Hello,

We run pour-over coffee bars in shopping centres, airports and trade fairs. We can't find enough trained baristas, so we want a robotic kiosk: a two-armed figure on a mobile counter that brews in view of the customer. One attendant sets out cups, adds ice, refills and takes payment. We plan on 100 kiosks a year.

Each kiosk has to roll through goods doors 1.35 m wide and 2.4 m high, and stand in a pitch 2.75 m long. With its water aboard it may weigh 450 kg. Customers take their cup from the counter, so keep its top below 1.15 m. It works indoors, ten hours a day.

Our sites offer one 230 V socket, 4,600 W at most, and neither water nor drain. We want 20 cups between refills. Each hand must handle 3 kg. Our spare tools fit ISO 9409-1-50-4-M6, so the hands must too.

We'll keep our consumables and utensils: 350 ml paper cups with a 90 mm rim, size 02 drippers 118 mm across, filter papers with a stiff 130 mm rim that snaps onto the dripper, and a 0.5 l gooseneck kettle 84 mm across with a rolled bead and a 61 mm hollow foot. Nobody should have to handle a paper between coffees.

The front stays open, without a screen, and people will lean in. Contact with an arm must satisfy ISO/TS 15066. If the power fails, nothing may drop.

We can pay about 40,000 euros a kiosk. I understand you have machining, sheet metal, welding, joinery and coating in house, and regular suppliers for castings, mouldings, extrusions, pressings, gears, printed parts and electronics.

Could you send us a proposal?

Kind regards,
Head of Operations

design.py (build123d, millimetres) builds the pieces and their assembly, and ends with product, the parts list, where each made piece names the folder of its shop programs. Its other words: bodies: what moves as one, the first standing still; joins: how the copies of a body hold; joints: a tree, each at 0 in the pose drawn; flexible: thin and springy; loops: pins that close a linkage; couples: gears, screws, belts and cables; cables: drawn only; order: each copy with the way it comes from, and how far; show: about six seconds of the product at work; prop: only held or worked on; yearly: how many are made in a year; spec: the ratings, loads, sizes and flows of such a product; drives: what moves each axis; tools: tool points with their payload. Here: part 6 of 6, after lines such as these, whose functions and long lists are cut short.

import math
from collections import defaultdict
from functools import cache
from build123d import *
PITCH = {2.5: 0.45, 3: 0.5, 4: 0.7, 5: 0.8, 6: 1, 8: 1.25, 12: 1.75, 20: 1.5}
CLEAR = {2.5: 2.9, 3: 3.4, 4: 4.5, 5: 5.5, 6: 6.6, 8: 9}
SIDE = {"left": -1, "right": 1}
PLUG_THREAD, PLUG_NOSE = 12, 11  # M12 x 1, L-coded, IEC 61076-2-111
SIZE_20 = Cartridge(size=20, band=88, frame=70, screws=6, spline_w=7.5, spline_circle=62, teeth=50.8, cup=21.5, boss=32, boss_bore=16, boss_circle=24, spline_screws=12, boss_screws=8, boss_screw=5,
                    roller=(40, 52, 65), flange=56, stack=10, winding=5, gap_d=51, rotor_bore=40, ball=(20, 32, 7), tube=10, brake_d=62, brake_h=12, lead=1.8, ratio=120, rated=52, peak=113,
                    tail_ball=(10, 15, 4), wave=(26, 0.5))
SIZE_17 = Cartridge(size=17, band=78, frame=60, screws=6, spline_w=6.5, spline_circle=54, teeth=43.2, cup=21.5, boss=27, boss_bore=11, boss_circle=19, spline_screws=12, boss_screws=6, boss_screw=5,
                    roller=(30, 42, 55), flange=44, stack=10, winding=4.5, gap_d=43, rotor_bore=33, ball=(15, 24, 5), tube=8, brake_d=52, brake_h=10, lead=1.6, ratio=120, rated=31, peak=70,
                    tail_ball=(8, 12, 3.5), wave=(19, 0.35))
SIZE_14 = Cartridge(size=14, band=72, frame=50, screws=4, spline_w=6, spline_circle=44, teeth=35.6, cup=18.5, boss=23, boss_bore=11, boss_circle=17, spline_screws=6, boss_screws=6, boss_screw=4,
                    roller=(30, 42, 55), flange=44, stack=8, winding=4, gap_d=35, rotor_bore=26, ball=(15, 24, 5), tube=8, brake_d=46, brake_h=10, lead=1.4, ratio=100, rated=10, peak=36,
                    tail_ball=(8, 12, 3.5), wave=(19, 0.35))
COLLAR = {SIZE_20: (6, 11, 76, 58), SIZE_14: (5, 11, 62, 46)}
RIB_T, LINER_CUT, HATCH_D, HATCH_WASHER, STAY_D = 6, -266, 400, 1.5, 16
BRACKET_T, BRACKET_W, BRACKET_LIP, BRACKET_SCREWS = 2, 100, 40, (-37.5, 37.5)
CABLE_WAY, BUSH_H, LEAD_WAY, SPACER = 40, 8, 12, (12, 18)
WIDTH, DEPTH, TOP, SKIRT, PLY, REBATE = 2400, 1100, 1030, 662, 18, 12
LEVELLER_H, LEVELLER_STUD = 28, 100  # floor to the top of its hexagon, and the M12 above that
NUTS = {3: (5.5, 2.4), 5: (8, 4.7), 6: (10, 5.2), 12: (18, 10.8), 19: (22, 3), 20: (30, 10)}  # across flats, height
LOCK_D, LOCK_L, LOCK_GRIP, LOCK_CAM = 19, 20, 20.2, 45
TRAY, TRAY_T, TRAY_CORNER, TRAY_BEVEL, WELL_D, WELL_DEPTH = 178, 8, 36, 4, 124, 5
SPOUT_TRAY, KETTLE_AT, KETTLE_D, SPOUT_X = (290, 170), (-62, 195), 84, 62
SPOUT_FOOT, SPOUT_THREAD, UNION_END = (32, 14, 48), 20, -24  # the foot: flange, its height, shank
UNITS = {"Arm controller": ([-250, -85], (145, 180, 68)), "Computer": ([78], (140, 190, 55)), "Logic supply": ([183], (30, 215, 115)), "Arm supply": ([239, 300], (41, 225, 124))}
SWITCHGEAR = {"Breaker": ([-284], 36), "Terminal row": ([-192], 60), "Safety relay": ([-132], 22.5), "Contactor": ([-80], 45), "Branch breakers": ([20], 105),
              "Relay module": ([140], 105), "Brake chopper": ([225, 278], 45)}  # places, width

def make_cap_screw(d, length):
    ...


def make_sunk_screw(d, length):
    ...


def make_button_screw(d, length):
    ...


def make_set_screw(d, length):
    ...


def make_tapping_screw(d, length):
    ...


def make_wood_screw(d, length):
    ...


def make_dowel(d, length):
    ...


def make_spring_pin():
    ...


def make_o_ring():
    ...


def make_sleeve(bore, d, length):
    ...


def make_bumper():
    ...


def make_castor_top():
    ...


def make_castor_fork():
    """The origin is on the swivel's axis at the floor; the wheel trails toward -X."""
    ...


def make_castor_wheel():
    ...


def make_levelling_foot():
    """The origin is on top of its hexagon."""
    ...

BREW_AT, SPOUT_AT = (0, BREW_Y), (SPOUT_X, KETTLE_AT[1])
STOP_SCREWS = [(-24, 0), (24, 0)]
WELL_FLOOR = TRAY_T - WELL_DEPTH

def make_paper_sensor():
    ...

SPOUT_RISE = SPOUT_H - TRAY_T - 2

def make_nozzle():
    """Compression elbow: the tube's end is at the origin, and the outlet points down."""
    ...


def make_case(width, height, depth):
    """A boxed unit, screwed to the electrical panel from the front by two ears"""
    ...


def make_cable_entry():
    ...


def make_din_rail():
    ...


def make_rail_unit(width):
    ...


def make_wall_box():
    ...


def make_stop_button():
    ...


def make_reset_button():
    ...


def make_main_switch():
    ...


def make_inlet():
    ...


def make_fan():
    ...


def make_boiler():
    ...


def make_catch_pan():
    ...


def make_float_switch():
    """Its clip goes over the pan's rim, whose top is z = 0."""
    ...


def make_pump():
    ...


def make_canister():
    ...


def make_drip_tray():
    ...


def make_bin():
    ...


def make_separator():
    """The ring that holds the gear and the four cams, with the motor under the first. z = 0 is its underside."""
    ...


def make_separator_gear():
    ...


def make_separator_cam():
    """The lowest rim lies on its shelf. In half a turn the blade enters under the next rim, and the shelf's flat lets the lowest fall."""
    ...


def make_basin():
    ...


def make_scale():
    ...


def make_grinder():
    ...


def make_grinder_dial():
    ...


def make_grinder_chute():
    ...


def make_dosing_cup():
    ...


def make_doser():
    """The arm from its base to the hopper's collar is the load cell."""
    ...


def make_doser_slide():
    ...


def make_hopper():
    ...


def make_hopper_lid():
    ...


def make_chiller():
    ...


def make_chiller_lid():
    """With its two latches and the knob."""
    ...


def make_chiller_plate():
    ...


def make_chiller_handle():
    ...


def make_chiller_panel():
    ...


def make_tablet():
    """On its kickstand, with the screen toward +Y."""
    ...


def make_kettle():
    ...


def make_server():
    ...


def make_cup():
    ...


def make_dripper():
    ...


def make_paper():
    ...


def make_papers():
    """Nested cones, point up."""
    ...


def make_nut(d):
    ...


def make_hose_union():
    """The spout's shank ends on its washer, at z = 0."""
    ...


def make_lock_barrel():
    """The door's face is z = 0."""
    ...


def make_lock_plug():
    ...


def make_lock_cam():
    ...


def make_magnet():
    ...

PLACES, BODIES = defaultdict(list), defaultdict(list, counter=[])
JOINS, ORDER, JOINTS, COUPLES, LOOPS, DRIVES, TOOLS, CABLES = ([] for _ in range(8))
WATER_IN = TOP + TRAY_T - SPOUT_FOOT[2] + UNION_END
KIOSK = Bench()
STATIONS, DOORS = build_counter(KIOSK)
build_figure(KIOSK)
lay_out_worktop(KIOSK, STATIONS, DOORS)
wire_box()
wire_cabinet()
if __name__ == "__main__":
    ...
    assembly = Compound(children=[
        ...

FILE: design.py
        *[at * make_castor_top() for at in PLACES["Castor top"]],  # Castor top
        *[at * make_castor_fork() for at in PLACES["Castor fork"]],  # Castor fork
        *[at * make_castor_wheel() for at in PLACES["Castor wheel"]],  # Castor wheel
        *[at * make_levelling_foot() for at in PLACES["Levelling foot"]],  # Levelling foot
        *[at * make_case(*UNITS["Arm supply"][1]) for at in PLACES["Arm supply"]],  # Arm supply
        *[at * make_case(*UNITS["Logic supply"][1]) for at in PLACES["Logic supply"]],  # Logic supply
        *[at * make_case(*UNITS["Arm controller"][1]) for at in PLACES["Arm controller"]],  # Arm controller
        *[at * make_case(*UNITS["Computer"][1]) for at in PLACES["Computer"]],  # Computer
        *[at * make_din_rail() for at in PLACES["DIN rail"]],  # DIN rail
        *[at * make_rail_unit(SWITCHGEAR["Breaker"][1]) for at in PLACES["Breaker"]],  # Breaker
        *[at * make_rail_unit(SWITCHGEAR["Branch breakers"][1]) for at in PLACES["Branch breakers"]],  # Branch breakers
        *[at * make_rail_unit(SWITCHGEAR["Terminal row"][1]) for at in PLACES["Terminal row"]],  # Terminal row
        *[at * make_rail_unit(SWITCHGEAR["Safety relay"][1]) for at in PLACES["Safety relay"]],  # Safety relay
        *[at * make_rail_unit(SWITCHGEAR["Contactor"][1]) for at in PLACES["Contactor"]],  # Contactor
        *[at * make_rail_unit(SWITCHGEAR["Relay module"][1]) for at in PLACES["Relay module"]],  # Relay module
        *[at * make_rail_unit(SWITCHGEAR["Brake chopper"][1]) for at in PLACES["Brake chopper"]],  # Brake chopper
        *[at * make_cable_entry() for at in PLACES["Cable entry"]],  # Cable entry
        *[at * make_wall_box() for at in PLACES["Stop box"]],  # Stop box
        *[at * make_stop_button() for at in PLACES["Stop button"]],  # Stop button
        *[at * make_wall_box() for at in PLACES["Reset box"]],  # Reset box
        *[at * make_reset_button() for at in PLACES["Reset button"]],  # Reset button
        *[at * make_inlet() for at in PLACES["Mains inlet"]],  # Mains inlet
        *[at * make_main_switch() for at in PLACES["Main switch"]],  # Main switch
        *[at * make_fan() for at in PLACES["Fan"]],  # Fan
        *[at * make_boiler() for at in PLACES["Boiler"]],  # Boiler
        *[at * make_pump() for at in PLACES["Pump"]],  # Pump
        *[at * make_canister() for at in PLACES["Canister"]],  # Canister
        *[at * make_drip_tray() for at in PLACES["Drip tray"]],  # Drip tray
        *[at * make_catch_pan() for at in PLACES["Catch pan"]],  # Catch pan
        *[at * make_float_switch() for at in PLACES["Float switch"]],  # Float switch
        *[at * make_bin() for at in PLACES["Waste bin"]],  # Waste bin
        *[at * make_paper_sensor() for at in PLACES["Paper sensor"]],  # Paper sensor
        *[at * make_basin() for at in PLACES["Rinser"]],  # Rinser
        *[at * make_nozzle() for at in PLACES["Nozzle"]],  # Nozzle
        *[at * make_scale() for at in PLACES["Scale"]],  # Scale
        *[at * make_separator() for at in PLACES["Separator"]],  # Separator
        *[at * make_separator_gear() for at in PLACES["Separator gear"]],  # Separator gear
        *[at * make_separator_cam() for at in PLACES["Separator cam"]],  # Separator cam
        *[at * make_grinder() for at in PLACES["Grinder"]],  # Grinder
        *[at * make_grinder_dial() for at in PLACES["Grinder dial"]],  # Grinder dial
        *[at * make_grinder_chute() for at in PLACES["Grinder chute"]],  # Grinder chute
        *[at * make_doser() for at in PLACES["Doser"]],  # Doser
        *[at * make_doser_slide() for at in PLACES["Doser slide"]],  # Doser slide
        *[at * make_hopper() for at in PLACES["Hopper"]],  # Hopper
        *[at * make_hopper_lid() for at in PLACES["Hopper lid"]],  # Hopper lid
        *[at * make_chiller() for at in PLACES["Ice maker"]],  # Ice maker
        *[at * make_chiller_lid() for at in PLACES["Ice maker lid"]],  # Ice maker lid
        *[at * make_chiller_handle() for at in PLACES["Ice maker handle"]],  # Ice maker handle
        *[at * make_chiller_panel() for at in PLACES["Ice maker panel"]],  # Ice maker panel
        *[at * make_chiller_plate() for at in PLACES["Ice maker plate"]],  # Ice maker plate
        *[at * make_tablet() for at in PLACES["Tablet"]],  # Tablet
        *[at * make_kettle() for at in PLACES["Kettle"]],  # Kettle
        *[at * make_server() for at in PLACES["Server"]],  # Server
        *[at * make_cup() for at in PLACES["Cup"]],  # Cup
        *[at * make_dripper() for at in PLACES["Dripper"]],  # Dripper
        *[at * make_papers() for at in PLACES["Filter papers"]],  # Filter papers
        *[at * make_paper() for at in PLACES["Filter paper"]],  # Filter paper
        *[at * make_dosing_cup() for at in PLACES["Dosing cup"]],  # Dosing cup
        *[at * make_cap_screw(2.5, 14) for at in PLACES["Screw M2.5x14"]],  # Screw M2.5x14
        *[at * make_cap_screw(2.5, 22) for at in PLACES["Screw M2.5x22"]],  # Screw M2.5x22
        *[at * make_cap_screw(2.5, 25) for at in PLACES["Screw M2.5x25"]],  # Screw M2.5x25
        *[at * make_cap_screw(3, 8) for at in PLACES["Screw M3x8"]],  # Screw M3x8
        *[at * make_cap_screw(3, 12) for at in PLACES["Screw M3x12"]],  # Screw M3x12
        *[at * make_cap_screw(3, 16) for at in PLACES["Screw M3x16"]],  # Screw M3x16
        *[at * make_cap_screw(3, 22) for at in PLACES["Screw M3x22"]],  # Screw M3x22
        *[at * make_cap_screw(3, 45) for at in PLACES["Screw M3x45"]],  # Screw M3x45
        *[at * make_cap_screw(3, 50) for at in PLACES["Screw M3x50"]],  # Screw M3x50
        *[at * make_cap_screw(4, 8) for at in PLACES["Screw M4x8"]],  # Screw M4x8
        *[at * make_cap_screw(4, 12) for at in PLACES["Screw M4x12"]],  # Screw M4x12
        *[at * make_cap_screw(4, 16) for at in PLACES["Screw M4x16"]],  # Screw M4x16
        *[at * make_cap_screw(4, 25) for at in PLACES["Screw M4x25"]],  # Screw M4x25
        *[at * make_cap_screw(5, 10) for at in PLACES["Screw M5x10"]],  # Screw M5x10
        *[at * make_cap_screw(5, 16) for at in PLACES["Screw M5x16"]],  # Screw M5x16
        *[at * make_cap_screw(6, 20) for at in PLACES["Screw M6x20"]],  # Screw M6x20
        *[at * make_cap_screw(6, 25) for at in PLACES["Screw M6x25"]],  # Screw M6x25
        *[at * make_cap_screw(8, 12) for at in PLACES["Screw M8x12"]],  # Screw M8x12
        *[at * make_cap_screw(8, 25) for at in PLACES["Screw M8x25"]],  # Screw M8x25
        *[at * make_cap_screw(8, 80) for at in PLACES["Screw M8x80"]],  # Screw M8x80
        *[at * make_set_screw(3, 4) for at in PLACES["Set screw M3x4"]],  # Set screw M3x4
        *[at * make_sunk_screw(4, 10) for at in PLACES["Sunk screw M4x10"]],  # Sunk screw M4x10
        *[at * make_sunk_screw(4, 12) for at in PLACES["Sunk screw M4x12"]],  # Sunk screw M4x12
        *[at * make_sunk_screw(4, 14) for at in PLACES["Sunk screw M4x14"]],  # Sunk screw M4x14
        *[at * make_sunk_screw(6, 14) for at in PLACES["Sunk screw M6x14"]],  # Sunk screw M6x14
        *[at * make_sunk_screw(6, 20) for at in PLACES["Sunk screw M6x20"]],  # Sunk screw M6x20
        *[at * make_tapping_screw(2.9, 19) for at in PLACES["Tapping screw 2.9x19"]],  # Tapping screw 2.9x19
        *[at * make_tapping_screw(4.2, 13) for at in PLACES["Tapping screw 4.2x13"]],  # Tapping screw 4.2x13
        *[at * make_tapping_screw(4.2, 16) for at in PLACES["Tapping screw 4.2x16"]],  # Tapping screw 4.2x16
        *[at * make_wood_screw(4, 16) for at in PLACES["Wood screw 4x16"]],  # Wood screw 4x16
        *[at * make_wood_screw(4, 40) for at in PLACES["Wood screw 4x40"]],  # Wood screw 4x40
        *[at * make_wood_screw(4, 55) for at in PLACES["Wood screw 4x55"]],  # Wood screw 4x55
        *[at * make_dowel(3, 12) for at in PLACES["Dowel 3x12"]],  # Dowel 3x12
        *[at * make_dowel(3, 16) for at in PLACES["Dowel 3x16"]],  # Dowel 3x16
        *[at * make_dowel(4, 18) for at in PLACES["Dowel 4x18"]],  # Dowel 4x18
        *[at * make_dowel(4, 22) for at in PLACES["Dowel 4x22"]],  # Dowel 4x22
        *[at * make_dowel(6, 12) for at in PLACES["Dowel 6x12"]],  # Dowel 6x12
        *[at * make_lock_barrel() for at in PLACES["Lock barrel"]],  # Lock barrel
        *[at * make_lock_plug() for at in PLACES["Lock plug"]],  # Lock plug
        *[at * make_lock_cam() for at in PLACES["Lock cam"]],  # Lock cam
        *[at * make_nut(LOCK_D) for at in PLACES["Lock nut"]],  # Lock nut
        *[at * make_hose_union() for at in PLACES["Hose union"]],  # Hose union
        *[at * make_sleeve(4, LEAD_WAY + 0.8, PLY + WELL_FLOOR) for at in PLACES["Cable bush 4"]],  # Cable bush 4
        *[at * make_sleeve(8, LEAD_WAY + 0.8, PLY) for at in PLACES["Cable bush 8"]],  # Cable bush 8
        *[at * make_sleeve(CABLE_WAY - 6, CABLE_WAY + 0.8, BUSH_H) for at in PLACES["Post bush"]],  # Post bush
        *[at * make_spring_pin() for at in PLACES["Spring pin"]],  # Spring pin
        *[at * make_sleeve(CLEAR[6], 14, HATCH_WASHER) for at in PLACES["Rubber washer"]],  # Rubber washer
        *[at * make_o_ring() for at in PLACES["O-ring"]],  # O-ring
        *[at * make_button_screw(6, 10) for at in PLACES["Button screw M6x10"]],  # Button screw M6x10
        *[at * make_button_screw(6, 16) for at in PLACES["Button screw M6x16"]],  # Button screw M6x16
        *[at * make_nut(5) for at in PLACES["Nut M5"]],  # Nut M5
        *[at * make_nut(12) for at in PLACES["Nut M12"]],  # Nut M12
        *[at * make_bumper() for at in PLACES["Bumper"]],  # Bumper
        *[at * make_nut(3) for at in PLACES["Nut M3"]],  # Nut M3
        *[at * make_nut(6) for at in PLACES["Nut M6"]],  # Nut M6
        *[at * make_nut(SPOUT_THREAD) for at in PLACES["Spout nut"]],  # Spout nut
        *[at * make_magnet() for at in PLACES["Magnet"]],  # Magnet
    ])


def tapped(points, d, depth):
    return [{"male": False, "d": d, "pitch": PITCH[d], "from": [x, y, 0], "to": [x, y, depth]} for x, y in points]


def plug_thread(male, z=0):
    return [{"male": male, "d": PLUG_THREAD, "pitch": 1, "from": [0, 0, z], "to": [0, 0, z + PLUG_NOSE]}]


def hub_thread(j):
    radius, z = (j.ball[0] - 1) / 2, j.set_screw_z - j.plate_z
    return [{"male": False, "d": 3, "pitch": PITCH[3], "from": [radius + 4, 0, z], "to": [radius, 0, z]}]


def moved(left, right, grip, seconds, separator=360):
    angles = {f"{side} J{k}": angle for side, pose in zip(SIDE, (left, right)) for k, angle in enumerate(pose, 1)}
    return {"move": {**angles, "right grip": grip, "separator": separator}, "seconds": seconds}


UNSEATED = ([0.2, -2.6, 1.9, -0.3, 0.7, 0.6], [0] * 6)
LIFTED = ([9, -7.5, 1.5, -4, 3.6, 12.7], [-5, -13, 7, 19, 4, -17])
CARRIED = ([29, -39, 10, 2, 16, 33], [-18, -31, 8, 13, 18, -22])
POISED = ([90, 1, 3, -86, -25, 163], [-14, -68, 30, 23, -14, -30])
SHOW = [moved(*UNSEATED, 0, 0.3, 40), moved(*LIFTED, 0, 0.4, 100), moved(*CARRIED, 0, 0.6, 190), moved(*POISED, 0, 1.2),
        moved([105, 24, -14, -94, 8, 196], [-4, -75, 34, -7, -15, 2], 40, 0.8),
        moved([110, 33, -17, -93, 15, 205], [-21, -72, 27, 52, -16, -59], 40, 0.7),
        moved([111, 40, -26, -90, 20, 204], [-31, -72, 19, 72, -9, -77], 0, 0.7),
        moved(*POISED, 0, 0.9), moved(*CARRIED, 0, 1.2), moved(*LIFTED, 0, 0.6), moved(*UNSEATED, 0, 0.4), moved([0] * 6, [0] * 6, 0, 0.3)]

product = {
    "name": "Pour-over barista kiosk",
    "yearly": 100,
    "pieces": {
        "Joint housing 20": {"folder": "joint_housing_20", "material": "aluminium 6061-T6", "finish": "aluminium"},
        "Bearing cap 20": {"folder": "bearing_cap_20", "material": "aluminium 6061-T6", "finish": "aluminium"},
        "Output flange 20": {"folder": "output_flange_20", "material": "aluminium 7075-T6", "finish": "aluminium"},
        "Clamp disc 20": {"folder": "clamp_disc_20", "material": "alloy steel 42CrMo4", "finish": "blackened steel"},
        "Bearing plate 20": {"folder": "bearing_plate_20", "material": "aluminium 6061-T6", "finish": "aluminium"},
        "Motor case 20": {"folder": "motor_case_20", "material": "aluminium 6061-T6", "finish": "aluminium"},
        "Rotor shaft 20": {"folder": "rotor_shaft_20", "material": "steel C45", "finish": "steel"},
        "Cable tube 20": {"folder": "cable_tube_20", "material": "stainless steel 304", "finish": "stainless steel"},
        "Joint housing 17": {"folder": "joint_housing_17", "material": "aluminium 6061-T6", "finish": "aluminium"},
        "Bearing cap 17": {"folder": "bearing_cap_17", "material": "aluminium 6061-T6", "finish": "aluminium"},
        "Output flange 17": {"folder": "output_flange_17", "material": "aluminium 7075-T6", "finish": "aluminium"},
        "Clamp disc 17": {"folder": "clamp_disc_17", "material": "alloy steel 42CrMo4", "finish": "blackened steel"},
        "Bearing plate 17": {"folder": "bearing_plate_17", "material": "aluminium 6061-T6", "finish": "aluminium"},
        "Motor case 17": {"folder": "motor_case_17", "material": "aluminium 6061-T6", "finish": "aluminium"},
        "Rotor shaft 17": {"folder": "rotor_shaft_17", "material": "steel C45", "finish": "steel"},
        "Cable tube 17": {"folder": "cable_tube_17", "material": "stainless steel 304", "finish": "stainless steel"},
        "Joint housing 14": {"folder": "joint_housing_14", "material": "aluminium 6061-T6", "finish": "aluminium"},
        "Bearing cap 14": {"folder": "bearing_cap_14", "material": "aluminium 6061-T6", "finish": "aluminium"},
        "Output flange 14": {"folder": "output_flange_14", "material": "aluminium 7075-T6", "finish": "aluminium"},
        "Clamp disc 14": {"folder": "clamp_disc_14", "material": "alloy steel 42CrMo4", "finish": "blackened steel"},
        "Bearing plate 14": {"folder": "bearing_plate_14", "material": "aluminium 6061-T6", "finish": "aluminium"},
        "Motor case 14": {"folder": "motor_case_14", "material": "aluminium 6061-T6", "finish": "aluminium"},
        "Rotor shaft 14": {"folder": "rotor_shaft_14", "material": "steel C45", "finish": "steel"},
        "Cable tube 14": {"folder": "cable_tube_14", "material": "stainless steel 304", "finish": "stainless steel"},
        "Wrist housing": {"folder": "wrist_housing", "material": "aluminium 6061-T6", "finish": "aluminium"},
        "Drive board": {"folder": "drive_board", "material": "FR4", "finish": "green plastic"},
        "Arm base": {"folder": "arm_base", "material": "aluminium 6061-T6", "finish": "white paint"},
        "Collar 20": {"folder": "collar_20", "material": "aluminium 6061-T6", "finish": "aluminium"},
        "Collar 14": {"folder": "collar_14", "material": "aluminium 6061-T6", "finish": "white paint"},
        "Shoulder": {"folder": "shoulder", "material": "aluminium A356", "finish": "white paint"},
        "Upper arm": {"folder": "upper_arm", "material": "aluminium A356", "finish": "white paint"},
        "Elbow": {"folder": "elbow", "material": "aluminium A356", "finish": "white paint"},
        "Forearm": {"folder": "forearm", "material": "aluminium A356", "finish": "white paint"},
        "Wrist": {"folder": "wrist", "material": "aluminium A356", "finish": "white paint"},
        "Wrist cap": {"folder": "wrist_cap", "material": "acetal (POM)", "finish": "white plastic"},
        "Link plate 20": {"folder": "link_plate_20", "material": "aluminium 6061-T6", "finish": "aluminium"},
        "Link cover 20": {"folder": "link_cover_20", "material": "PA12", "finish": "white paint"},
        "Link plate 17": {"folder": "link_plate_17", "material": "aluminium 6061-T6", "finish": "aluminium"},
        "Link cover 17": {"folder": "link_cover_17", "material": "PA12", "finish": "white paint"},
        "Tool flange": {"folder": "tool_flange", "material": "aluminium 6061-T6", "finish": "aluminium"},
        "Hand adapter": {"folder": "hand_adapter", "material": "aluminium 6061-T6", "finish": "black anodised aluminium"},
        "Side plate": {"folder": "side_plate", "material": "aluminium 6061-T6", "finish": "black anodised aluminium"},
        "Knuckle": {"folder": "knuckle", "material": "aluminium 6061-T6", "finish": "black anodised aluminium"},
        "Inner link": {"folder": "inner_link", "material": "aluminium 6061-T6", "finish": "black anodised aluminium"},
        "Cheek": {"folder": "cheek", "material": "aluminium 6061-T6", "finish": "black anodised aluminium"},
        "Knuckle shaft": {"folder": "knuckle_shaft", "material": "stainless steel 303", "finish": "stainless steel"},
        "Knuckle bush": {"folder": "knuckle_bush", "material": "phosphor bronze", "finish": "bronze"},
        "Sector": {"folder": "sector", "material": "steel C45", "finish": "steel"},
        "Pinion": {"folder": "pinion", "material": "steel C45", "finish": "steel"},
        "Kettle finger": {"folder": "kettle_finger", "material": "PA12", "finish": "white paint"},
        "Dripper finger": {"folder": "dripper_finger", "material": "PA12", "finish": "white paint"},

        "Hand face": {"folder": "hand_face", "material": "PA12", "finish": "white paint"},
        "Hand back": {"folder": "hand_back", "material": "PA12", "finish": "white paint"},
        "Head crown": {"folder": "head_crown", "material": "ABS", "finish": "white plastic"},
        "Head left temple": {"folder": "head_left_temple", "material": "ABS", "finish": "white plastic"},
        "Head right temple": {"folder": "head_right_temple", "material": "ABS", "finish": "white plastic"},
        "Head left cheek": {"folder": "head_left_cheek", "material": "ABS", "finish": "white plastic"},
        "Head right cheek": {"folder": "head_right_cheek", "material": "ABS", "finish": "white plastic"},
        "Head chin": {"folder": "head_chin", "material": "ABS", "finish": "white plastic"},
        "Head back": {"folder": "head_back", "material": "ABS", "finish": "white plastic"},
        "Head patch": {"folder": "head_patch", "material": "ABS", "finish": "#34343a plastic"},
        "Visor": {"folder": "visor", "material": "acrylic", "finish": "#0c1418 plastic"},
        "Bezel": {"folder": "bezel", "material": "ABS", "finish": "#55585c plastic"},
        "Front liner": {"folder": "front_liner", "material": "ABS", "finish": "black plastic"},
        "Back liner": {"folder": "back_liner", "material": "ABS", "finish": "black plastic"},
        "Head stay": {"folder": "head_stay", "material": "aluminium 6061-T6", "finish": "aluminium"},
        "Head rib": {"folder": "head_rib", "material": "aluminium 5052-H32", "finish": "black paint"},
        "Head angle": {"folder": "head_angle", "material": "aluminium 6063-T6", "finish": "aluminium"},
        "Display bracket": {"folder": "display_bracket", "material": "aluminium 5052-H32", "finish": "aluminium"},
        "Shoulder block": {"folder": "shoulder_block", "material": "aluminium 6061-T6", "finish": "aluminium"},
        "Chest": {"folder": "chest", "material": "PA12", "finish": "white paint"},
        "Belly": {"folder": "belly", "material": "PA12", "finish": "white paint"},
        "Back shell": {"folder": "back_shell", "material": "PA12", "finish": "white paint"},
        "Light ring": {"folder": "light_ring", "material": "acrylic", "finish": "#20c8ff plastic"},
        "Left shoulder cone": {"folder": "left_shoulder_cone", "material": "PA12", "finish": "white paint"},
        "Right shoulder cone": {"folder": "right_shoulder_cone", "material": "PA12", "finish": "white paint"},
        "Post": {"folder": "post", "material": "mild steel S235", "finish": "#26282c paint"},
        "Neck": {"folder": "neck", "material": "mild steel S235", "finish": "#26282c paint"},
        "Head plate": {"folder": "head_plate", "material": "mild steel S235", "finish": "#26282c paint"},
        "Post foot": {"folder": "post_foot", "material": "mild steel S235", "finish": "#26282c paint"},
        "Sill": {"folder": "sill", "material": "mild steel S235", "finish": "dark grey paint"},
        "Cross tube": {"folder": "cross_tube", "material": "mild steel S235", "finish": "dark grey paint"},
        "Upright": {"folder": "upright", "material": "mild steel S235", "finish": "dark grey paint"},
        "Back upright": {"folder": "back_upright", "material": "mild steel S235", "finish": "dark grey paint"},
        "Top rail": {"folder": "top_rail", "material": "mild steel S235", "finish": "dark grey paint"},
        "Anchor plate": {"folder": "anchor_plate", "material": "mild steel S235", "finish": "dark grey paint"},
        "Castor plate": {"folder": "castor_plate", "material": "mild steel S235", "finish": "dark grey paint"},
        "Deck": {"folder": "deck", "material": "steel DC01", "finish": "dark grey paint"},
        "Shelf leg": {"folder": "shelf_leg", "material": "mild steel S235", "finish": "dark grey paint"},
        "Shelf": {"folder": "shelf", "material": "steel DC01", "finish": "dark grey paint"},
        "Post spacer": {"folder": "post_spacer", "material": "stainless steel 304", "finish": "stainless steel"},
        "Electrical panel": {"folder": "electrical_panel", "material": "galvanised steel DX51D", "finish": "zinc steel"},
        "Electrical cover": {"folder": "electrical_cover", "material": "galvanised steel DX51D", "finish": "zinc steel"},
        "Plinth front": {"folder": "plinth_front", "material": "stainless steel 304", "finish": "stainless steel"},
        "Plinth end": {"folder": "plinth_end", "material": "stainless steel 304", "finish": "stainless steel"},
        "Worktop": {"folder": "worktop", "material": "plywood", "finish": "ash"},
        "Front board": {"folder": "front_board", "material": "plywood", "finish": "ash"},
        "End board": {"folder": "end_board", "material": "plywood", "finish": "ash"},
        "Left end board": {"folder": "left_end_board", "material": "plywood", "finish": "ash"},
        "Back board": {"folder": "back_board", "material": "plywood", "finish": "ash"},
        "Door": {"folder": "door", "material": "plywood", "finish": "ash"},
        "Long soffit": {"folder": "long_soffit", "material": "plywood", "finish": "ash"},
        "Short soffit": {"folder": "short_soffit", "material": "plywood", "finish": "ash"},
        "Nameplate": {"folder": "nameplate", "material": "stainless steel 304", "finish": "stainless steel"},
        "Cup tray": {"folder": "cup_tray", "material": "aluminium 6061-T6", "finish": "aluminium"},
        "Stand tray": {"folder": "stand_tray", "material": "aluminium 6061-T6", "finish": "aluminium"},
        "Brew tray": {"folder": "brew_tray", "material": "aluminium 6061-T6", "finish": "aluminium"},
        "Spout tray": {"folder": "spout_tray", "material": "aluminium 6061-T6", "finish": "aluminium"},
        "Magazine tray": {"folder": "magazine_tray", "material": "aluminium 6061-T6", "finish": "aluminium"},
        "Pad": {"folder": "pad", "material": "acetal (POM)", "finish": "white plastic"},
        "Locator": {"folder": "locator", "material": "aluminium 6061-T6", "finish": "aluminium"},
        "Stand leg": {"folder": "stand_leg", "material": "aluminium 6061-T6", "finish": "aluminium"},
        "Stand ring": {"folder": "stand_ring", "material": "aluminium 6061-T6", "finish": "aluminium"},
        "Brew ring": {"folder": "brew_ring", "material": "aluminium 6061-T6", "finish": "aluminium"},
        "Brew rod": {"folder": "brew_rod", "material": "aluminium 6061-T6", "finish": "aluminium"},
        "Column": {"folder": "column", "material": "aluminium 6061-T6", "finish": "aluminium"},
        "Column cap": {"folder": "column_cap", "material": "aluminium 6061-T6", "finish": "aluminium"},
        "Magazine lid": {"folder": "magazine_lid", "material": "aluminium 6061-T6", "finish": "aluminium"},
        "Dripper holder": {"folder": "dripper_holder", "material": "aluminium 6061-T6", "finish": "aluminium"},
        "Spout foot": {"folder": "spout_foot", "material": "stainless steel 304", "finish": "stainless steel", "threads": [{"male": True, "d": SPOUT_THREAD, "pitch": PITCH[SPOUT_THREAD], "from": [0, 0, -11], "to": [0, 0, -SPOUT_FOOT[2]]}]},
        "Spout": {"folder": "spout", "material": "stainless steel 304", "finish": "stainless steel"},
        "Magazine body": {"folder": "magazine_body", "material": "aluminium A356", "finish": "#b9bcc0 paint"},
        "Paper guide": {"folder": "paper_guide", "material": "PA12", "finish": "#b9bcc0 paint"},
        "Magazine tube": {"folder": "magazine_tube", "material": "acrylic", "finish": "clear"},
        "Waste chute": {"folder": "waste_chute", "material": "aluminium 6063-T6", "finish": "aluminium"},
        "Chute ring": {"folder": "chute_ring", "material": "aluminium 5052-H32", "finish": "aluminium"},
        "Discharge pipe": {"folder": "discharge_pipe", "material": "stainless steel 304", "finish": "stainless steel"},
        "Circular spline 20": {"bought": "high-torque strain wave reducer set, size 20, ratio 120, 52 N m, with a hub for a hollow shaft", "finish": "steel", "material": "alloy steel 42CrMo4", "grams": 105},
        "Flexspline 20": {"bought": "high-torque strain wave reducer set, size 20, ratio 120, 52 N m, with a hub for a hollow shaft", "finish": "steel", "material": "alloy steel 42CrMo4", "grams": 45},
        "Wave generator 20": {"bought": "high-torque strain wave reducer set, size 20, ratio 120, 52 N m, with a hub for a hollow shaft", "finish": "steel", "material": "bearing steel 100Cr6", "grams": 106, "threads": hub_thread(SIZE_20)},
        "Stator 20": {"bought": "frameless motor 70 x 10, bore 40, 20 poles, 48 V 270 W, 0.75 N m", "finish": "blackened steel", "material": "electrical steel M270-35A", "grams": 125},
        "End winding 20": {"bought": "frameless motor 70 x 10, bore 40, 20 poles, 48 V 270 W, 0.75 N m", "finish": "copper", "material": "copper", "grams": 30},
        "Rotor 20": {"bought": "frameless motor 70 x 10, bore 40, 20 poles, 48 V 270 W, 0.75 N m", "finish": "steel", "material": "steel", "grams": 70},
        "Brake 20": {"bought": "spring-applied hollow-shaft brake 62 mm, 24 V 5 W, 1.4 N m", "finish": "blackened steel", "material": "steel", "grams": 190},
        "Brake disc 20": {"bought": "spring-applied hollow-shaft brake 62 mm, 24 V 5 W, 1.4 N m", "finish": "steel", "material": "steel", "grams": 22},
        "Motor encoder ring 20": {"bought": "magnet ring for Hall sensors, 20 poles, axial, 34 mm, bore 19", "finish": "blackened steel", "material": "ferrite", "grams": 8},
        "Output encoder ring 20": {"bought": "magnet ring for a nonius encoder, 16 and 15 pole pairs, 24 mm, bore 10", "finish": "blackened steel", "material": "ferrite", "grams": 3},
        "Circular spline 17": {"bought": "high-torque strain wave reducer set, size 17, ratio 120, 31 N m, with a hub for a hollow shaft", "finish": "steel", "material": "alloy steel 42CrMo4", "grams": 70},
        "Flexspline 17": {"bought": "high-torque strain wave reducer set, size 17, ratio 120, 31 N m, with a hub for a hollow shaft", "finish": "steel", "material": "alloy steel 42CrMo4", "grams": 40},
        "Wave generator 17": {"bought": "high-torque strain wave reducer set, size 17, ratio 120, 31 N m, with a hub for a hollow shaft", "finish": "steel", "material": "bearing steel 100Cr6", "grams": 71, "threads": hub_thread(SIZE_17)},
        "Stator 17": {"bought": "frameless motor 60 x 10, bore 33, 20 poles, 48 V 200 W, 0.5 N m", "finish": "blackened steel", "material": "electrical steel M270-35A", "grams": 95},
        "End winding 17": {"bought": "frameless motor 60 x 10, bore 33, 20 poles, 48 V 200 W, 0.5 N m", "finish": "copper", "material": "copper", "grams": 22},
        "Rotor 17": {"bought": "frameless motor 60 x 10, bore 33, 20 poles, 48 V 200 W, 0.5 N m", "finish": "steel", "material": "steel", "grams": 55},
        "Brake 17": {"bought": "spring-applied hollow-shaft brake 52 mm, 24 V 5 W, 0.8 N m", "finish": "blackened steel", "material": "steel", "grams": 120},
        "Brake disc 17": {"bought": "spring-applied hollow-shaft brake 52 mm, 24 V 5 W, 0.8 N m", "finish": "steel", "material": "steel", "grams": 18},
        "Motor encoder ring 17": {"bought": "magnet ring for Hall sensors, 20 poles, axial, 34 mm, bore 14", "finish": "blackened steel", "material": "ferrite", "grams": 8},
        "Output encoder ring 17": {"bought": "magnet ring for a nonius encoder, 16 and 15 pole pairs, 24 mm, bore 8", "finish": "blackened steel", "material": "ferrite", "grams": 3},
        "Circular spline 14": {"bought": "high-torque strain wave reducer set, size 14, ratio 100, 10 N m, with a hub for a hollow shaft", "finish": "steel", "material": "alloy steel 42CrMo4", "grams": 42},
        "Flexspline 14": {"bought": "high-torque strain wave reducer set, size 14, ratio 100, 10 N m, with a hub for a hollow shaft", "finish": "steel", "material": "alloy steel 42CrMo4", "grams": 25},
        "Wave generator 14": {"bought": "high-torque strain wave reducer set, size 14, ratio 100, 10 N m, with a hub for a hollow shaft", "finish": "steel", "material": "bearing steel 100Cr6", "grams": 48, "threads": hub_thread(SIZE_14)},
        "Stator 14": {"bought": "frameless motor 50 x 8, bore 26, 20 poles, 48 V 130 W, 0.25 N m", "finish": "blackened steel", "material": "electrical steel M270-35A", "grams": 55},
        "End winding 14": {"bought": "frameless motor 50 x 8, bore 26, 20 poles, 48 V 130 W, 0.25 N m", "finish": "copper", "material": "copper", "grams": 14},
        "Rotor 14": {"bought": "frameless motor 50 x 8, bore 26, 20 poles, 48 V 130 W, 0.25 N m", "finish": "steel", "material": "steel", "grams": 38},
        "Brake 14": {"bought": "spring-applied hollow-shaft brake 46 mm, 24 V 5 W, 0.25 N m", "finish": "blackened steel", "material": "steel", "grams": 90},
        "Brake disc 14": {"bought": "spring-applied hollow-shaft brake 46 mm, 24 V 5 W, 0.25 N m", "finish": "steel", "material": "steel", "grams": 18},
        "Motor encoder ring 14": {"bought": "magnet ring for Hall sensors, 20 poles, axial, 34 mm, bore 14", "finish": "blackened steel", "material": "ferrite", "grams": 8},
        "Output encoder ring 14": {"bought": "magnet ring for a nonius encoder, 16 and 15 pole pairs, 24 mm, bore 8", "finish": "blackened steel", "material": "ferrite", "grams": 3},
        "Crossed roller 40 inner": {"bought": "crossed roller bearing 40 x 65 x 10", "finish": "steel", "material": "bearing steel 100Cr6", "grams": 65},
        "Crossed roller 40 outer": {"bought": "crossed roller bearing 40 x 65 x 10", "finish": "steel", "material": "bearing steel 100Cr6", "grams": 85},
        "Crossed roller 30 inner": {"bought": "crossed roller bearing 30 x 55 x 10", "finish": "steel", "material": "bearing steel 100Cr6", "grams": 50},
        "Crossed roller 30 outer": {"bought": "crossed roller bearing 30 x 55 x 10", "finish": "steel", "material": "bearing steel 100Cr6", "grams": 70},
        "Shaft seal 56": {"bought": "lip seal 56 x 62 x 4", "finish": "black rubber", "material": "rubber NBR", "grams": 2},
        "Shaft seal 44": {"bought": "lip seal 44 x 50 x 4", "finish": "black rubber", "material": "rubber NBR", "grams": 2},
        "Tube seal 10": {"bought": "lip seal 10 x 19 x 4", "finish": "black rubber", "material": "rubber NBR", "grams": 1},
        "Tube seal 8": {"bought": "lip seal 8 x 14 x 4", "finish": "black rubber", "material": "rubber NBR", "grams": 0.6},
        "Bearing 6804 inner": {"bought": "BEARING 6804"},
        "Bearing 6804 outer": {"bought": "BEARING 6804"},
        "Wave washer 6804": {"bought": "wave washer for bearing 6804, 26 x 31.6 x 0.5, three waves, free height 2", "finish": "steel", "material": "spring steel"},
        "Bearing 6802 inner": {"bought": "BEARING 6802"},
        "Bearing 6802 outer": {"bought": "BEARING 6802"},
        "Wave washer 6802": {"bought": "wave washer for bearing 6802, 19 x 23.6 x 0.35, three waves, free height 1.8", "finish": "steel", "material": "spring steel"},
        "Bearing 6700 inner": {"bought": "shielded ball bearing 6700-ZZ, 10 x 15 x 4", "finish": "steel", "material": "bearing steel 100Cr6", "grams": 0.7},
        "Bearing 6700 outer": {"bought": "shielded ball bearing 6700-ZZ, 10 x 15 x 4", "finish": "steel", "material": "bearing steel 100Cr6", "grams": 1.2},
        "Bearing MR128 inner": {"bought": "shielded ball bearing MR128-ZZ, 8 x 12 x 3.5", "finish": "steel", "material": "bearing steel 100Cr6", "grams": 0.4},
        "Bearing MR128 outer": {"bought": "shielded ball bearing MR128-ZZ, 8 x 12 x 3.5", "finish": "steel", "material": "bearing steel 100Cr6", "grams": 0.6},
        "Grip motor": {"bought": "flat self-locking gear motor with driver, 48 V 12 W, 0.9 N m at 50 rpm", "finish": "black paint", "material": "steel", "grams": 140},
        "Grip motor shaft": {"bought": "flat self-locking gear motor with driver, 48 V 12 W, 0.9 N m at 50 rpm", "finish": "steel", "material": "steel", "grams": 2},
        "Tool socket": {"bought": "M8 press-in feed-through socket, 4 poles, keyed at both ends, 60 V 4 A", "finish": "nickel", "material": "brass", "grams": 7},
        "Tool plug": {"bought": "M8 cable plug, 4 poles, keyed, 60 V 4 A", "finish": "black plastic", "material": "TPU", "grams": 6},
        "Inner plug": {"bought": "miniature push-in plug, 4 poles, keyed, 60 V 3 A, on a PTFE lead with a 2 A fuse at its far end", "finish": "black plastic", "material": "PA6", "grams": 0.4},
        "Base socket": {"bought": "M12 press-in socket, L-coded, 4 poles, 63 V 16 A, crimp contacts for 0.25 to 1.5 mm2", "finish": "nickel", "material": "brass", "grams": 14, "threads": plug_thread(True, 2)},
        "Feed plug": {"bought": "M12 cable plug, L-coded, 4 poles, 63 V 16 A, for 1.5 mm2, with a gland for an 8 mm cable", "finish": "black plastic", "material": "PA6", "grams": 30, "threads": plug_thread(False)},
        "Collar socket": {"bought": "M12 flange socket for rear mounting, L-coded, 4 poles, 63 V 16 A, crimp contacts for 0.25 to 1.5 mm2", "finish": "nickel", "material": "brass", "grams": 18, "threads": plug_thread(True, COLLAR[SIZE_20][0] + 1)},
        "Bus plug": {"bought": "short M12 plug for single cores, L-coded, 4 poles, 63 V 16 A, crimp contacts for 0.25 to 1.5 mm2", "finish": "black plastic", "material": "PA6", "grams": 10, "threads": plug_thread(False)},
        "Display": {"bought": "10.1 inch display with LED controller, 24 V 12 W", "finish": "#0a2a22 plastic", "material": "glass", "grams": 520, "threads": tapped([(x, 0) for x in BRACKET_SCREWS], 4, 8)},
        "LED ring": {"bought": "LED ring 140 mm, blue, 24 V 4 W", "finish": "#20c8ff plastic", "material": "FR4", "grams": 10},
        "Castor top": {"bought": "swivel castor, plate 100 x 86, 72 x 32 solid polyamide, 250 kg", "finish": "zinc steel", "material": "steel", "grams": 260},
        "Castor fork": {"bought": "swivel castor, plate 100 x 86, 72 x 32 solid polyamide, 250 kg", "finish": "zinc steel", "material": "steel", "grams": 380},
        "Castor wheel": {"bought": "swivel castor, plate 100 x 86, 72 x 32 solid polyamide, 250 kg", "finish": "#2a2020 plastic", "material": "PA6", "grams": 210},
        "Levelling foot": {"bought": "levelling foot M12 x 100, base 80, 500 kg", "finish": "black plastic", "material": "steel", "grams": 133, "threads": [{"male": True, "d": 12, "pitch": PITCH[12], "from": [0, 0, 0], "to": [0, 0, LEVELLER_STUD]}]},
        "Arm supply": {"bought": "enclosed power supply 48 V 600 W, 12.5 A", "finish": "aluminium", "material": "aluminium", "grams": 950},
        "Logic supply": {"bought": "enclosed power supply 24 V 200 W, 8.8 A", "finish": "aluminium", "material": "aluminium", "grams": 660},
        "Arm controller": {"bought": "DC robot controller, 48 V 20 A, with two-channel stop input", "finish": "black paint", "material": "aluminium", "grams": 1600},
        "Computer": {"bought": "fanless computer with network switch, powered RS-485 ports and USB-C, 24 V 45 W", "finish": "black paint", "material": "aluminium", "grams": 1500},
        "DIN rail": {"bought": "mounting rail 35 x 7.5, 640 long", "finish": "zinc steel", "material": "steel", "grams": 230},
        "Breaker": {"bought": "residual-current circuit breaker with overload trip, 230 V 25 A 30 mA, rail clip", "finish": "white plastic", "material": "PA6", "grams": 220},
        "Branch breakers": {"bought": "six miniature circuit breakers, 230 V 6 to 16 A, rail clip", "finish": "white plastic", "material": "PA6", "grams": 690},
        "Terminal row": {"bought": "ten terminals 4 mm2 for L, N and earth, rail clip", "finish": "grey plastic", "material": "PA6", "grams": 120},
        "Safety relay": {"bought": "safety relay, two channels, manual reset, 24 V, rail clip", "finish": "yellow plastic", "material": "PA6", "grams": 180},
        "Contactor": {"bought": "contactor 4 poles 25 A with a mirror contact, coil 24 V, rail clip", "finish": "grey plastic", "material": "PA6", "grams": 350},
        "Relay module": {"bought": "network relay module, 8 outputs 230 V 16 A, 8 inputs, rail clip", "finish": "green plastic", "material": "PA6", "grams": 320},
        "Brake chopper": {"bought": "brake chopper for a 48 V rail, from 51 V into its 10 ohm resistor, rail clip", "finish": "aluminium", "material": "aluminium", "grams": 330},
        "Cable entry": {"bought": "cable entry strip with strain relief, 26 ways of 3 to 12 mm", "finish": "grey plastic", "material": "PA6", "grams": 230},
        "Stop box": {"bought": "mushroom stop button in a wall box, two NC contacts, 24 V", "finish": "yellow plastic", "material": "PC", "grams": 130, "threads": tapped(STOP_SCREWS, 4, 9)},
        "Stop button": {"bought": "mushroom stop button in a wall box, two NC contacts, 24 V", "finish": "red plastic", "material": "PA6", "grams": 40},
        "Reset box": {"bought": "reset button in a wall box, one NO contact, 24 V", "finish": "grey plastic", "material": "PC", "grams": 130, "threads": tapped(STOP_SCREWS, 4, 9)},
        "Reset button": {"bought": "reset button in a wall box, one NO contact, 24 V", "finish": "blue plastic", "material": "PA6", "grams": 15},
        "Mains inlet": {"bought": "CEE appliance inlet with a lockable main switch, 230 V 32 A, 2P + E", "finish": "blue plastic", "material": "PA6", "grams": 390, "threads": tapped(STOP_SCREWS, 4, 9)},
        "Main switch": {"bought": "CEE appliance inlet with a lockable main switch, 230 V 32 A, 2P + E", "finish": "red plastic", "material": "PA6", "grams": 30},
        "Fan": {"bought": "axial fan 120 x 120 x 25, 24 V 4 W", "finish": "black plastic", "material": "PBT-GF30", "grams": 160},
        "Boiler": {"bought": "insulated water boiler 8 l, 230 V 2000 W, with thermostat, thermal cut-out, relief valve and 24 V three-way outlet valve", "finish": "stainless steel", "material": "stainless steel 304", "grams": 13500},
        "Pump": {"bought": "diaphragm pump with pressure switch and two outlets, 24 V 40 W, 4 l/min", "finish": "black plastic", "material": "PP", "grams": 900},
        "Canister": {"bought": "water canister 20 l, with a vented cap, quick couplings and a float switch", "finish": "#dfe6ea plastic", "material": "HDPE", "grams": 11000},
        "Drip tray": {"bought": "gastronorm tray GN 1/1, 20 deep", "finish": "stainless steel", "material": "stainless steel 304", "grams": 1100},
        "Catch pan": {"bought": "gastronorm pan GN 1/4, 200 deep, 5.5 l", "finish": "stainless steel", "material": "stainless steel 304", "grams": 850},
        "Float switch": {"bought": "float switch on a spring clip, one NC contact, 24 V, for water to 120 C", "finish": "stainless steel", "material": "stainless steel 304", "grams": 45},
        "Waste bin": {"bought": "slim waste bin 30 l", "finish": "grey plastic", "material": "PP", "grams": 1100},
        "Paper sensor": {"bought": "optical distance sensor, smooth barrel 8 x 40, 20 to 120 mm, switching window, 24 V, IP67", "finish": "black plastic", "material": "stainless steel 304", "grams": 9},
        "Rinser": {"bought": "drop-in pitcher rinser 126 x 150, with jet and drain", "finish": "stainless steel", "material": "stainless steel 304", "grams": 750},
        "Nozzle": {"bought": "compression elbow with outlet, for 16 mm tube", "finish": "stainless steel", "material": "stainless steel 316", "grams": 80},
        "Scale": {"bought": "platform scale 2 kg, 100 mm, 24 V 1 W", "finish": "white plastic", "material": "ABS", "grams": 210},
        "Separator": {"bought": "cup separator for 130 mm rims: four cams, ring gearbox, 24 V 3 W gear motor and home switch", "finish": "grey plastic", "material": "ABS", "grams": 95},
        "Separator gear": {"bought": "cup separator for 130 mm rims: four cams, ring gearbox, 24 V 3 W gear motor and home switch", "finish": "white plastic", "material": "acetal (POM)", "grams": 8},
        "Separator cam": {"bought": "cup separator for 130 mm rims: four cams, ring gearbox, 24 V 3 W gear motor and home switch", "finish": "white plastic", "material": "acetal (POM)", "grams": 3.5},
        "Grinder": {"bought": "coffee grinder, 98 mm burrs, latching switch, 230 V 1300 W, with a weighing bean doser (0.2 g, RS-485, its own 24 V lead)", "finish": "white paint", "material": "aluminium", "grams": 21500},
        "Grinder dial": {"bought": "coffee grinder, 98 mm burrs, latching switch, 230 V 1300 W, with a weighing bean doser (0.2 g, RS-485, its own 24 V lead)", "finish": "black paint", "material": "aluminium", "grams": 500},
        "Grinder chute": {"bought": "coffee grinder, 98 mm burrs, latching switch, 230 V 1300 W, with a weighing bean doser (0.2 g, RS-485, its own 24 V lead)", "finish": "black paint", "material": "aluminium", "grams": 450},
        "Doser": {"bought": "coffee grinder, 98 mm burrs, latching switch, 230 V 1300 W, with a weighing bean doser (0.2 g, RS-485, its own 24 V lead)", "finish": "aluminium", "material": "aluminium", "grams": 1000},
        "Doser slide": {"bought": "coffee grinder, 98 mm burrs, latching switch, 230 V 1300 W, with a weighing bean doser (0.2 g, RS-485, its own 24 V lead)", "finish": "black plastic", "material": "acetal (POM)", "grams": 300},
        "Hopper": {"bought": "coffee grinder, 98 mm burrs, latching switch, 230 V 1300 W, with a weighing bean doser (0.2 g, RS-485, its own 24 V lead)", "finish": "clear", "material": "PC", "grams": 380},
        "Hopper lid": {"bought": "coffee grinder, 98 mm burrs, latching switch, 230 V 1300 W, with a weighing bean doser (0.2 g, RS-485, its own 24 V lead)", "finish": "black plastic", "material": "ABS", "grams": 160},
        "Ice maker": {"bought": "counter-top ice maker, 230 V 180 W", "finish": "#121318 paint", "material": "steel", "grams": 14000},
        "Ice maker lid": {"bought": "counter-top ice maker, 230 V 180 W", "finish": "stainless steel", "material": "stainless steel 304", "grams": 1300},
        "Ice maker handle": {"bought": "counter-top ice maker, 230 V 180 W", "finish": "stainless steel", "material": "stainless steel 304", "grams": 80},
        "Ice maker panel": {"bought": "counter-top ice maker, 230 V 180 W", "finish": "#23406e plastic", "material": "ABS", "grams": 50},
        "Ice maker plate": {"bought": "counter-top ice maker, 230 V 180 W", "finish": "stainless steel", "material": "stainless steel 304", "grams": 10},
        "Tablet": {"bought": "12 inch tablet with kickstand", "finish": "#1b1b1d plastic", "material": "aluminium", "grams": 880},
        "Kettle": {"bought": "gooseneck kettle 0.5 l, with a rolled bead and a hollow foot", "finish": "stainless steel", "material": "stainless steel 304", "grams": 320, "prop": True},
        "Server": {"bought": "cup carrier, 90 mm", "finish": "white plastic", "material": "PP", "grams": 150, "prop": True},
        "Cup": {"bought": "paper cup 350 ml, 90 mm rim", "finish": "#a3242b plastic", "material": "card", "grams": 12, "prop": True},
        "Dripper": {"bought": "cone dripper, 60 degrees, size 02", "finish": "clear", "material": "copolyester", "grams": 110, "prop": True},
        "Filter papers": {"bought": "cone filter papers with a stiff 130 mm snap-on rim, stack of 28", "finish": "white plastic", "material": "card", "grams": 140, "prop": True},
        "Filter paper": {"bought": "cone filter paper with a stiff 130 mm snap-on rim", "finish": "white plastic", "material": "card", "grams": 5, "prop": True},
        "Dosing cup": {"bought": "dosing cup for ground coffee, 72 x 104, with a lip", "finish": "stainless steel", "material": "stainless steel 304", "grams": 160, "prop": True},
        "Screw M2.5x14": {"bought": "ISO4762 M2.5x14"},
        "Screw M2.5x22": {"bought": "ISO4762 M2.5x22"},
        "Screw M2.5x25": {"bought": "ISO4762 M2.5x25"},
        "Screw M3x8": {"bought": "ISO4762 M3x8"},
        "Screw M3x12": {"bought": "ISO4762 M3x12"},
        "Screw M3x16": {"bought": "ISO4762 M3x16"},
        "Screw M3x22": {"bought": "ISO4762 M3x22"},
        "Screw M3x45": {"bought": "ISO4762 M3x45"},
        "Screw M3x50": {"bought": "ISO4762 M3x50"},
        "Screw M4x8": {"bought": "ISO4762 M4x8"},
        "Screw M4x12": {"bought": "ISO4762 M4x12"},
        "Screw M4x16": {"bought": "ISO4762 M4x16"},
        "Screw M4x25": {"bought": "ISO4762 M4x25"},
        "Screw M5x10": {"bought": "ISO4762 M5x10"},
        "Screw M5x16": {"bought": "ISO4762 M5x16"},
        "Screw M6x20": {"bought": "ISO4762 M6x20"},
        "Screw M6x25": {"bought": "ISO4762 M6x25"},
        "Screw M8x12": {"bought": "ISO4762 M8x12"},
        "Screw M8x25": {"bought": "ISO4762 M8x25"},
        "Screw M8x80": {"bought": "ISO4762 M8x80"},
        "Set screw M3x4": {"bought": "ISO4026 M3x4"},
        "Sunk screw M4x10": {"bought": "ISO10642 M4x10"},
        "Sunk screw M4x12": {"bought": "ISO10642 M4x12"},
        "Sunk screw M4x14": {"bought": "ISO10642 M4x14"},
        "Sunk screw M6x14": {"bought": "ISO10642 M6x14"},
        "Sunk screw M6x20": {"bought": "ISO10642 M6x20"},
        "Tapping screw 2.9x19": {"bought": "TAPPING 2.9x19"},
        "Tapping screw 4.2x13": {"bought": "TAPPING 4.2x13"},
        "Tapping screw 4.2x16": {"bought": "TAPPING 4.2x16"},
        "Wood screw 4x16": {"bought": "WOOD 4x16"},
        "Wood screw 4x40": {"bought": "WOOD 4x40"},
        "Wood screw 4x55": {"bought": "WOOD 4x55"},
        "Dowel 3x12": {"bought": "ISO2338 3x12"},
        "Dowel 3x16": {"bought": "ISO2338 3x16"},
        "Dowel 4x18": {"bought": "ISO2338 4x18"},
        "Dowel 4x22": {"bought": "ISO2338 4x22"},
        "Dowel 6x12": {"bought": "ISO2338 6x12"},
        "Lock barrel": {"bought": "key lock for cabinet doors, barrel 19 x 20, with a 45 mm cam that screws on", "finish": "chrome", "material": "zinc", "grams": 21, "threads": [{"male": True, "d": LOCK_D, "pitch": 1, "from": [0, 0, 0], "to": [0, 0, -LOCK_L]}]},
        "Lock plug": {"bought": "key lock for cabinet doors, barrel 19 x 20, with a 45 mm cam that screws on", "finish": "chrome", "material": "zinc", "grams": 16},
        "Lock cam": {"bought": "key lock for cabinet doors, barrel 19 x 20, with a 45 mm cam that screws on", "finish": "zinc steel", "material": "steel", "grams": 12},
        "Lock nut": {"bought": "key lock for cabinet doors, barrel 19 x 20, with a 45 mm cam that screws on", "finish": "zinc steel", "material": "steel", "grams": 3, "threads": [{"male": False, "d": LOCK_D, "pitch": 1, "from": [0, 0, 0], "to": [0, 0, NUTS[LOCK_D][1]]}]},
        "Hose union": {"bought": "hose tail with M20 x 1.5 union nut and silicone washer", "finish": "stainless steel", "material": "stainless steel 316", "grams": 38, "threads": [{"male": False, "d": SPOUT_THREAD, "pitch": PITCH[SPOUT_THREAD], "from": [0, 0, 0], "to": [0, 0, 10]}]},
        "Cable bush 4": {"bought": "rubber grommet for a 12 mm hole and a 4 mm cable", "finish": "black rubber", "material": "rubber EPDM", "grams": 2},
        "Cable bush 8": {"bought": "rubber grommet for a 12 mm hole and a 8 mm cable", "finish": "black rubber", "material": "rubber EPDM", "grams": 2},
        "Post bush": {"bought": "rubber grommet for a 40 mm hole", "finish": "black rubber", "material": "rubber EPDM", "grams": 4},
        "Spring pin": {"bought": "slotted spring pin ISO 8752 2.5 x 12, heavy duty, 4.38 kN", "finish": "blackened steel", "material": "spring steel", "grams": 0.3, "flexible": True},
        "Rubber washer": {"bought": "rubber washer 6.6 x 14 x 1.5", "finish": "black rubber", "material": "rubber EPDM", "grams": 0.2},
        "O-ring": {"bought": "ORING 47x1.5"},
        "Button screw M6x10": {"bought": "ISO7380 M6x10"},
        "Button screw M6x16": {"bought": "ISO7380 M6x16"},
        "Nut M5": {"bought": "ISO4032 M5"},
        "Nut M12": {"bought": "ISO4032 M12"},
        "Bumper": {"bought": "push-in buffer 8 x 3 with a 4 mm stem, silicone for 200 C", "finish": "white rubber", "material": "silicone", "grams": 0.25},
        "Nut M3": {"bought": "ISO4032 M3"},
        "Nut M6": {"bought": "ISO4032 M6"},
        "Spout nut": {"bought": "ISO4035 M20x1.5"},
        "Magnet": {"bought": "MAGNET 12x3"},
    },
    "bodies": dict(BODIES),
    "joins": JOINS,
    "joints": JOINTS,
    "couples": COUPLES,
    "loops": LOOPS,
    "drives": DRIVES,
    "tools": TOOLS,
    # 230 V 20 A: mains inlet and main switch > breaker (25 A, 30 mA) > terminal row > a 6 A branch breaker > logic supply. Each mains lead has three cores:
    #   4 mm2 (12 across) as far as the branch breakers; behind them 1.5 mm2 (9) on 16 A, 1 mm2 (8) on 10 A, and 0.75 mm2 (7) or more on 6 A.
    #   Green 4 mm2 wires earth the electrical box and the frame, each on a stud of its own, and the spout and the rinser.
    # 230 V, switched: terminal row > contactor > branch breakers > each arm supply (6 A), and, each on its own lead through the relay module, the boiler (16 A),
    #   grinder (10 A) and ice maker (6 A). The computer turns the boiler off while the grinder runs, which leaves 3,540 W at most.
    # 48 V 12.5 A, one rail an arm: arm supply > arm controller, which shares the 600 W among the joints > 1.5 mm2 up the post > the feed's plug (16 A), which a hand
    #   reaches with the back shell off > base socket > J1's drive board > collar socket and bus plug > J2's board > bus from board to board.
    #   A brake chopper on each controller burns up to 260 W; lowering the rated load at full speed returns 140 W.
    #   The bus is six loose PTFE cores in a braided sleeve, which take a joint's twist: two of 0.5 mm2 on two 6.5 A contacts for each pole, and the RS-485 pair.
    #   In the M12 sockets and the bus plug a pole's two cores share one crimp. The boards' contacts are threaded through the joint first, and pushed into their plug afterwards.
    #   Each drive board feeds its motor (three red leads; at J1 and J2 6 A rated, 13 A for a second) and its brake (two black leads, 24 V by pulse width),
    #   all soldered in plated holes. On its underside three Hall sensors read the motor's ring and a nonius chip the output's; the controller stores the count of whole turns.
    #   J6's board passes the bus through a 2 A fuse and the inner plug to the tool socket, and the lead over the wrist takes it to the gripper's gear motor, which has its own driver.
    # 24 V 8.8 A (160 W in use): logic supply > computer, safety relay, both fans, and through the relay module the pump, the boiler's outlet valve and the separator.
    #   The module reads the separator's home switch, the paper sensor and the three float switches; one that opens or is unplugged stops the pump and the boiler's heater.
    #   The computer feeds and reads both scales, the tablet (USB-C) and the doser, which weighs each dose of beans into the running grinder and reports an empty hopper;
    #   the grinder then runs empty. It reaches the display by the third cable in the post; the display's LED controller feeds both light rings.
    # Each arm controller keeps its arm 180 behind the front edge, holds it to 250 mm/s over the front row of stations, and stops it on contact, which it tells by the current.
    #   Where an arm stands with a joint above its rated torque, it closes the brakes.
    # Stop: the four buttons' NC contacts in series, in two channels (the front button's lead joins in the end box, and the end button's in the left box) > safety relay > each arm controller and the contactor's coil.
    #   The contactor drops the arms' supplies, boiler and grinder, and all twelve brakes close; a third contact cuts the pump, the valve and the separator.
    #   Reset: the blue button, in series with the contactor's mirror contact > the safety relay's reset input.
    # Water: fresh canister > pump > boiler (98 C) > outlet valve > spout > kettle, which its scale weighs. Cold from the pump > rinser > waste canister.
    #   The relief valve and the outlet valve's third way each have a falling pipe with no coupling, which ends 30 over the open catch pan.
    #   The pan takes the 0.3 l that the boiler's water grows by, and the 50 ml that run back from the spout after each fill; it is emptied with the canisters.
    #   A first fill of 250 ml warms spout and kettle and rinses the paper; the brew's fill then stands at 93 C.
    "cables": CABLES,
    "order": ORDER,
    "show": SHOW,
    "spec": {"grams": 350000, "volts": 230, "watts": 4600, "mates": [["Tool flange-1", "PCD 50"]],
             "flows": [{"of": "water", "bar": 1, "in": [*SPOUT_AT, WATER_IN + 3], "out": [*KETTLE_AT, TOP + TRAY_T + SPOUT_RISE - 17], "bore": 5}]},
}
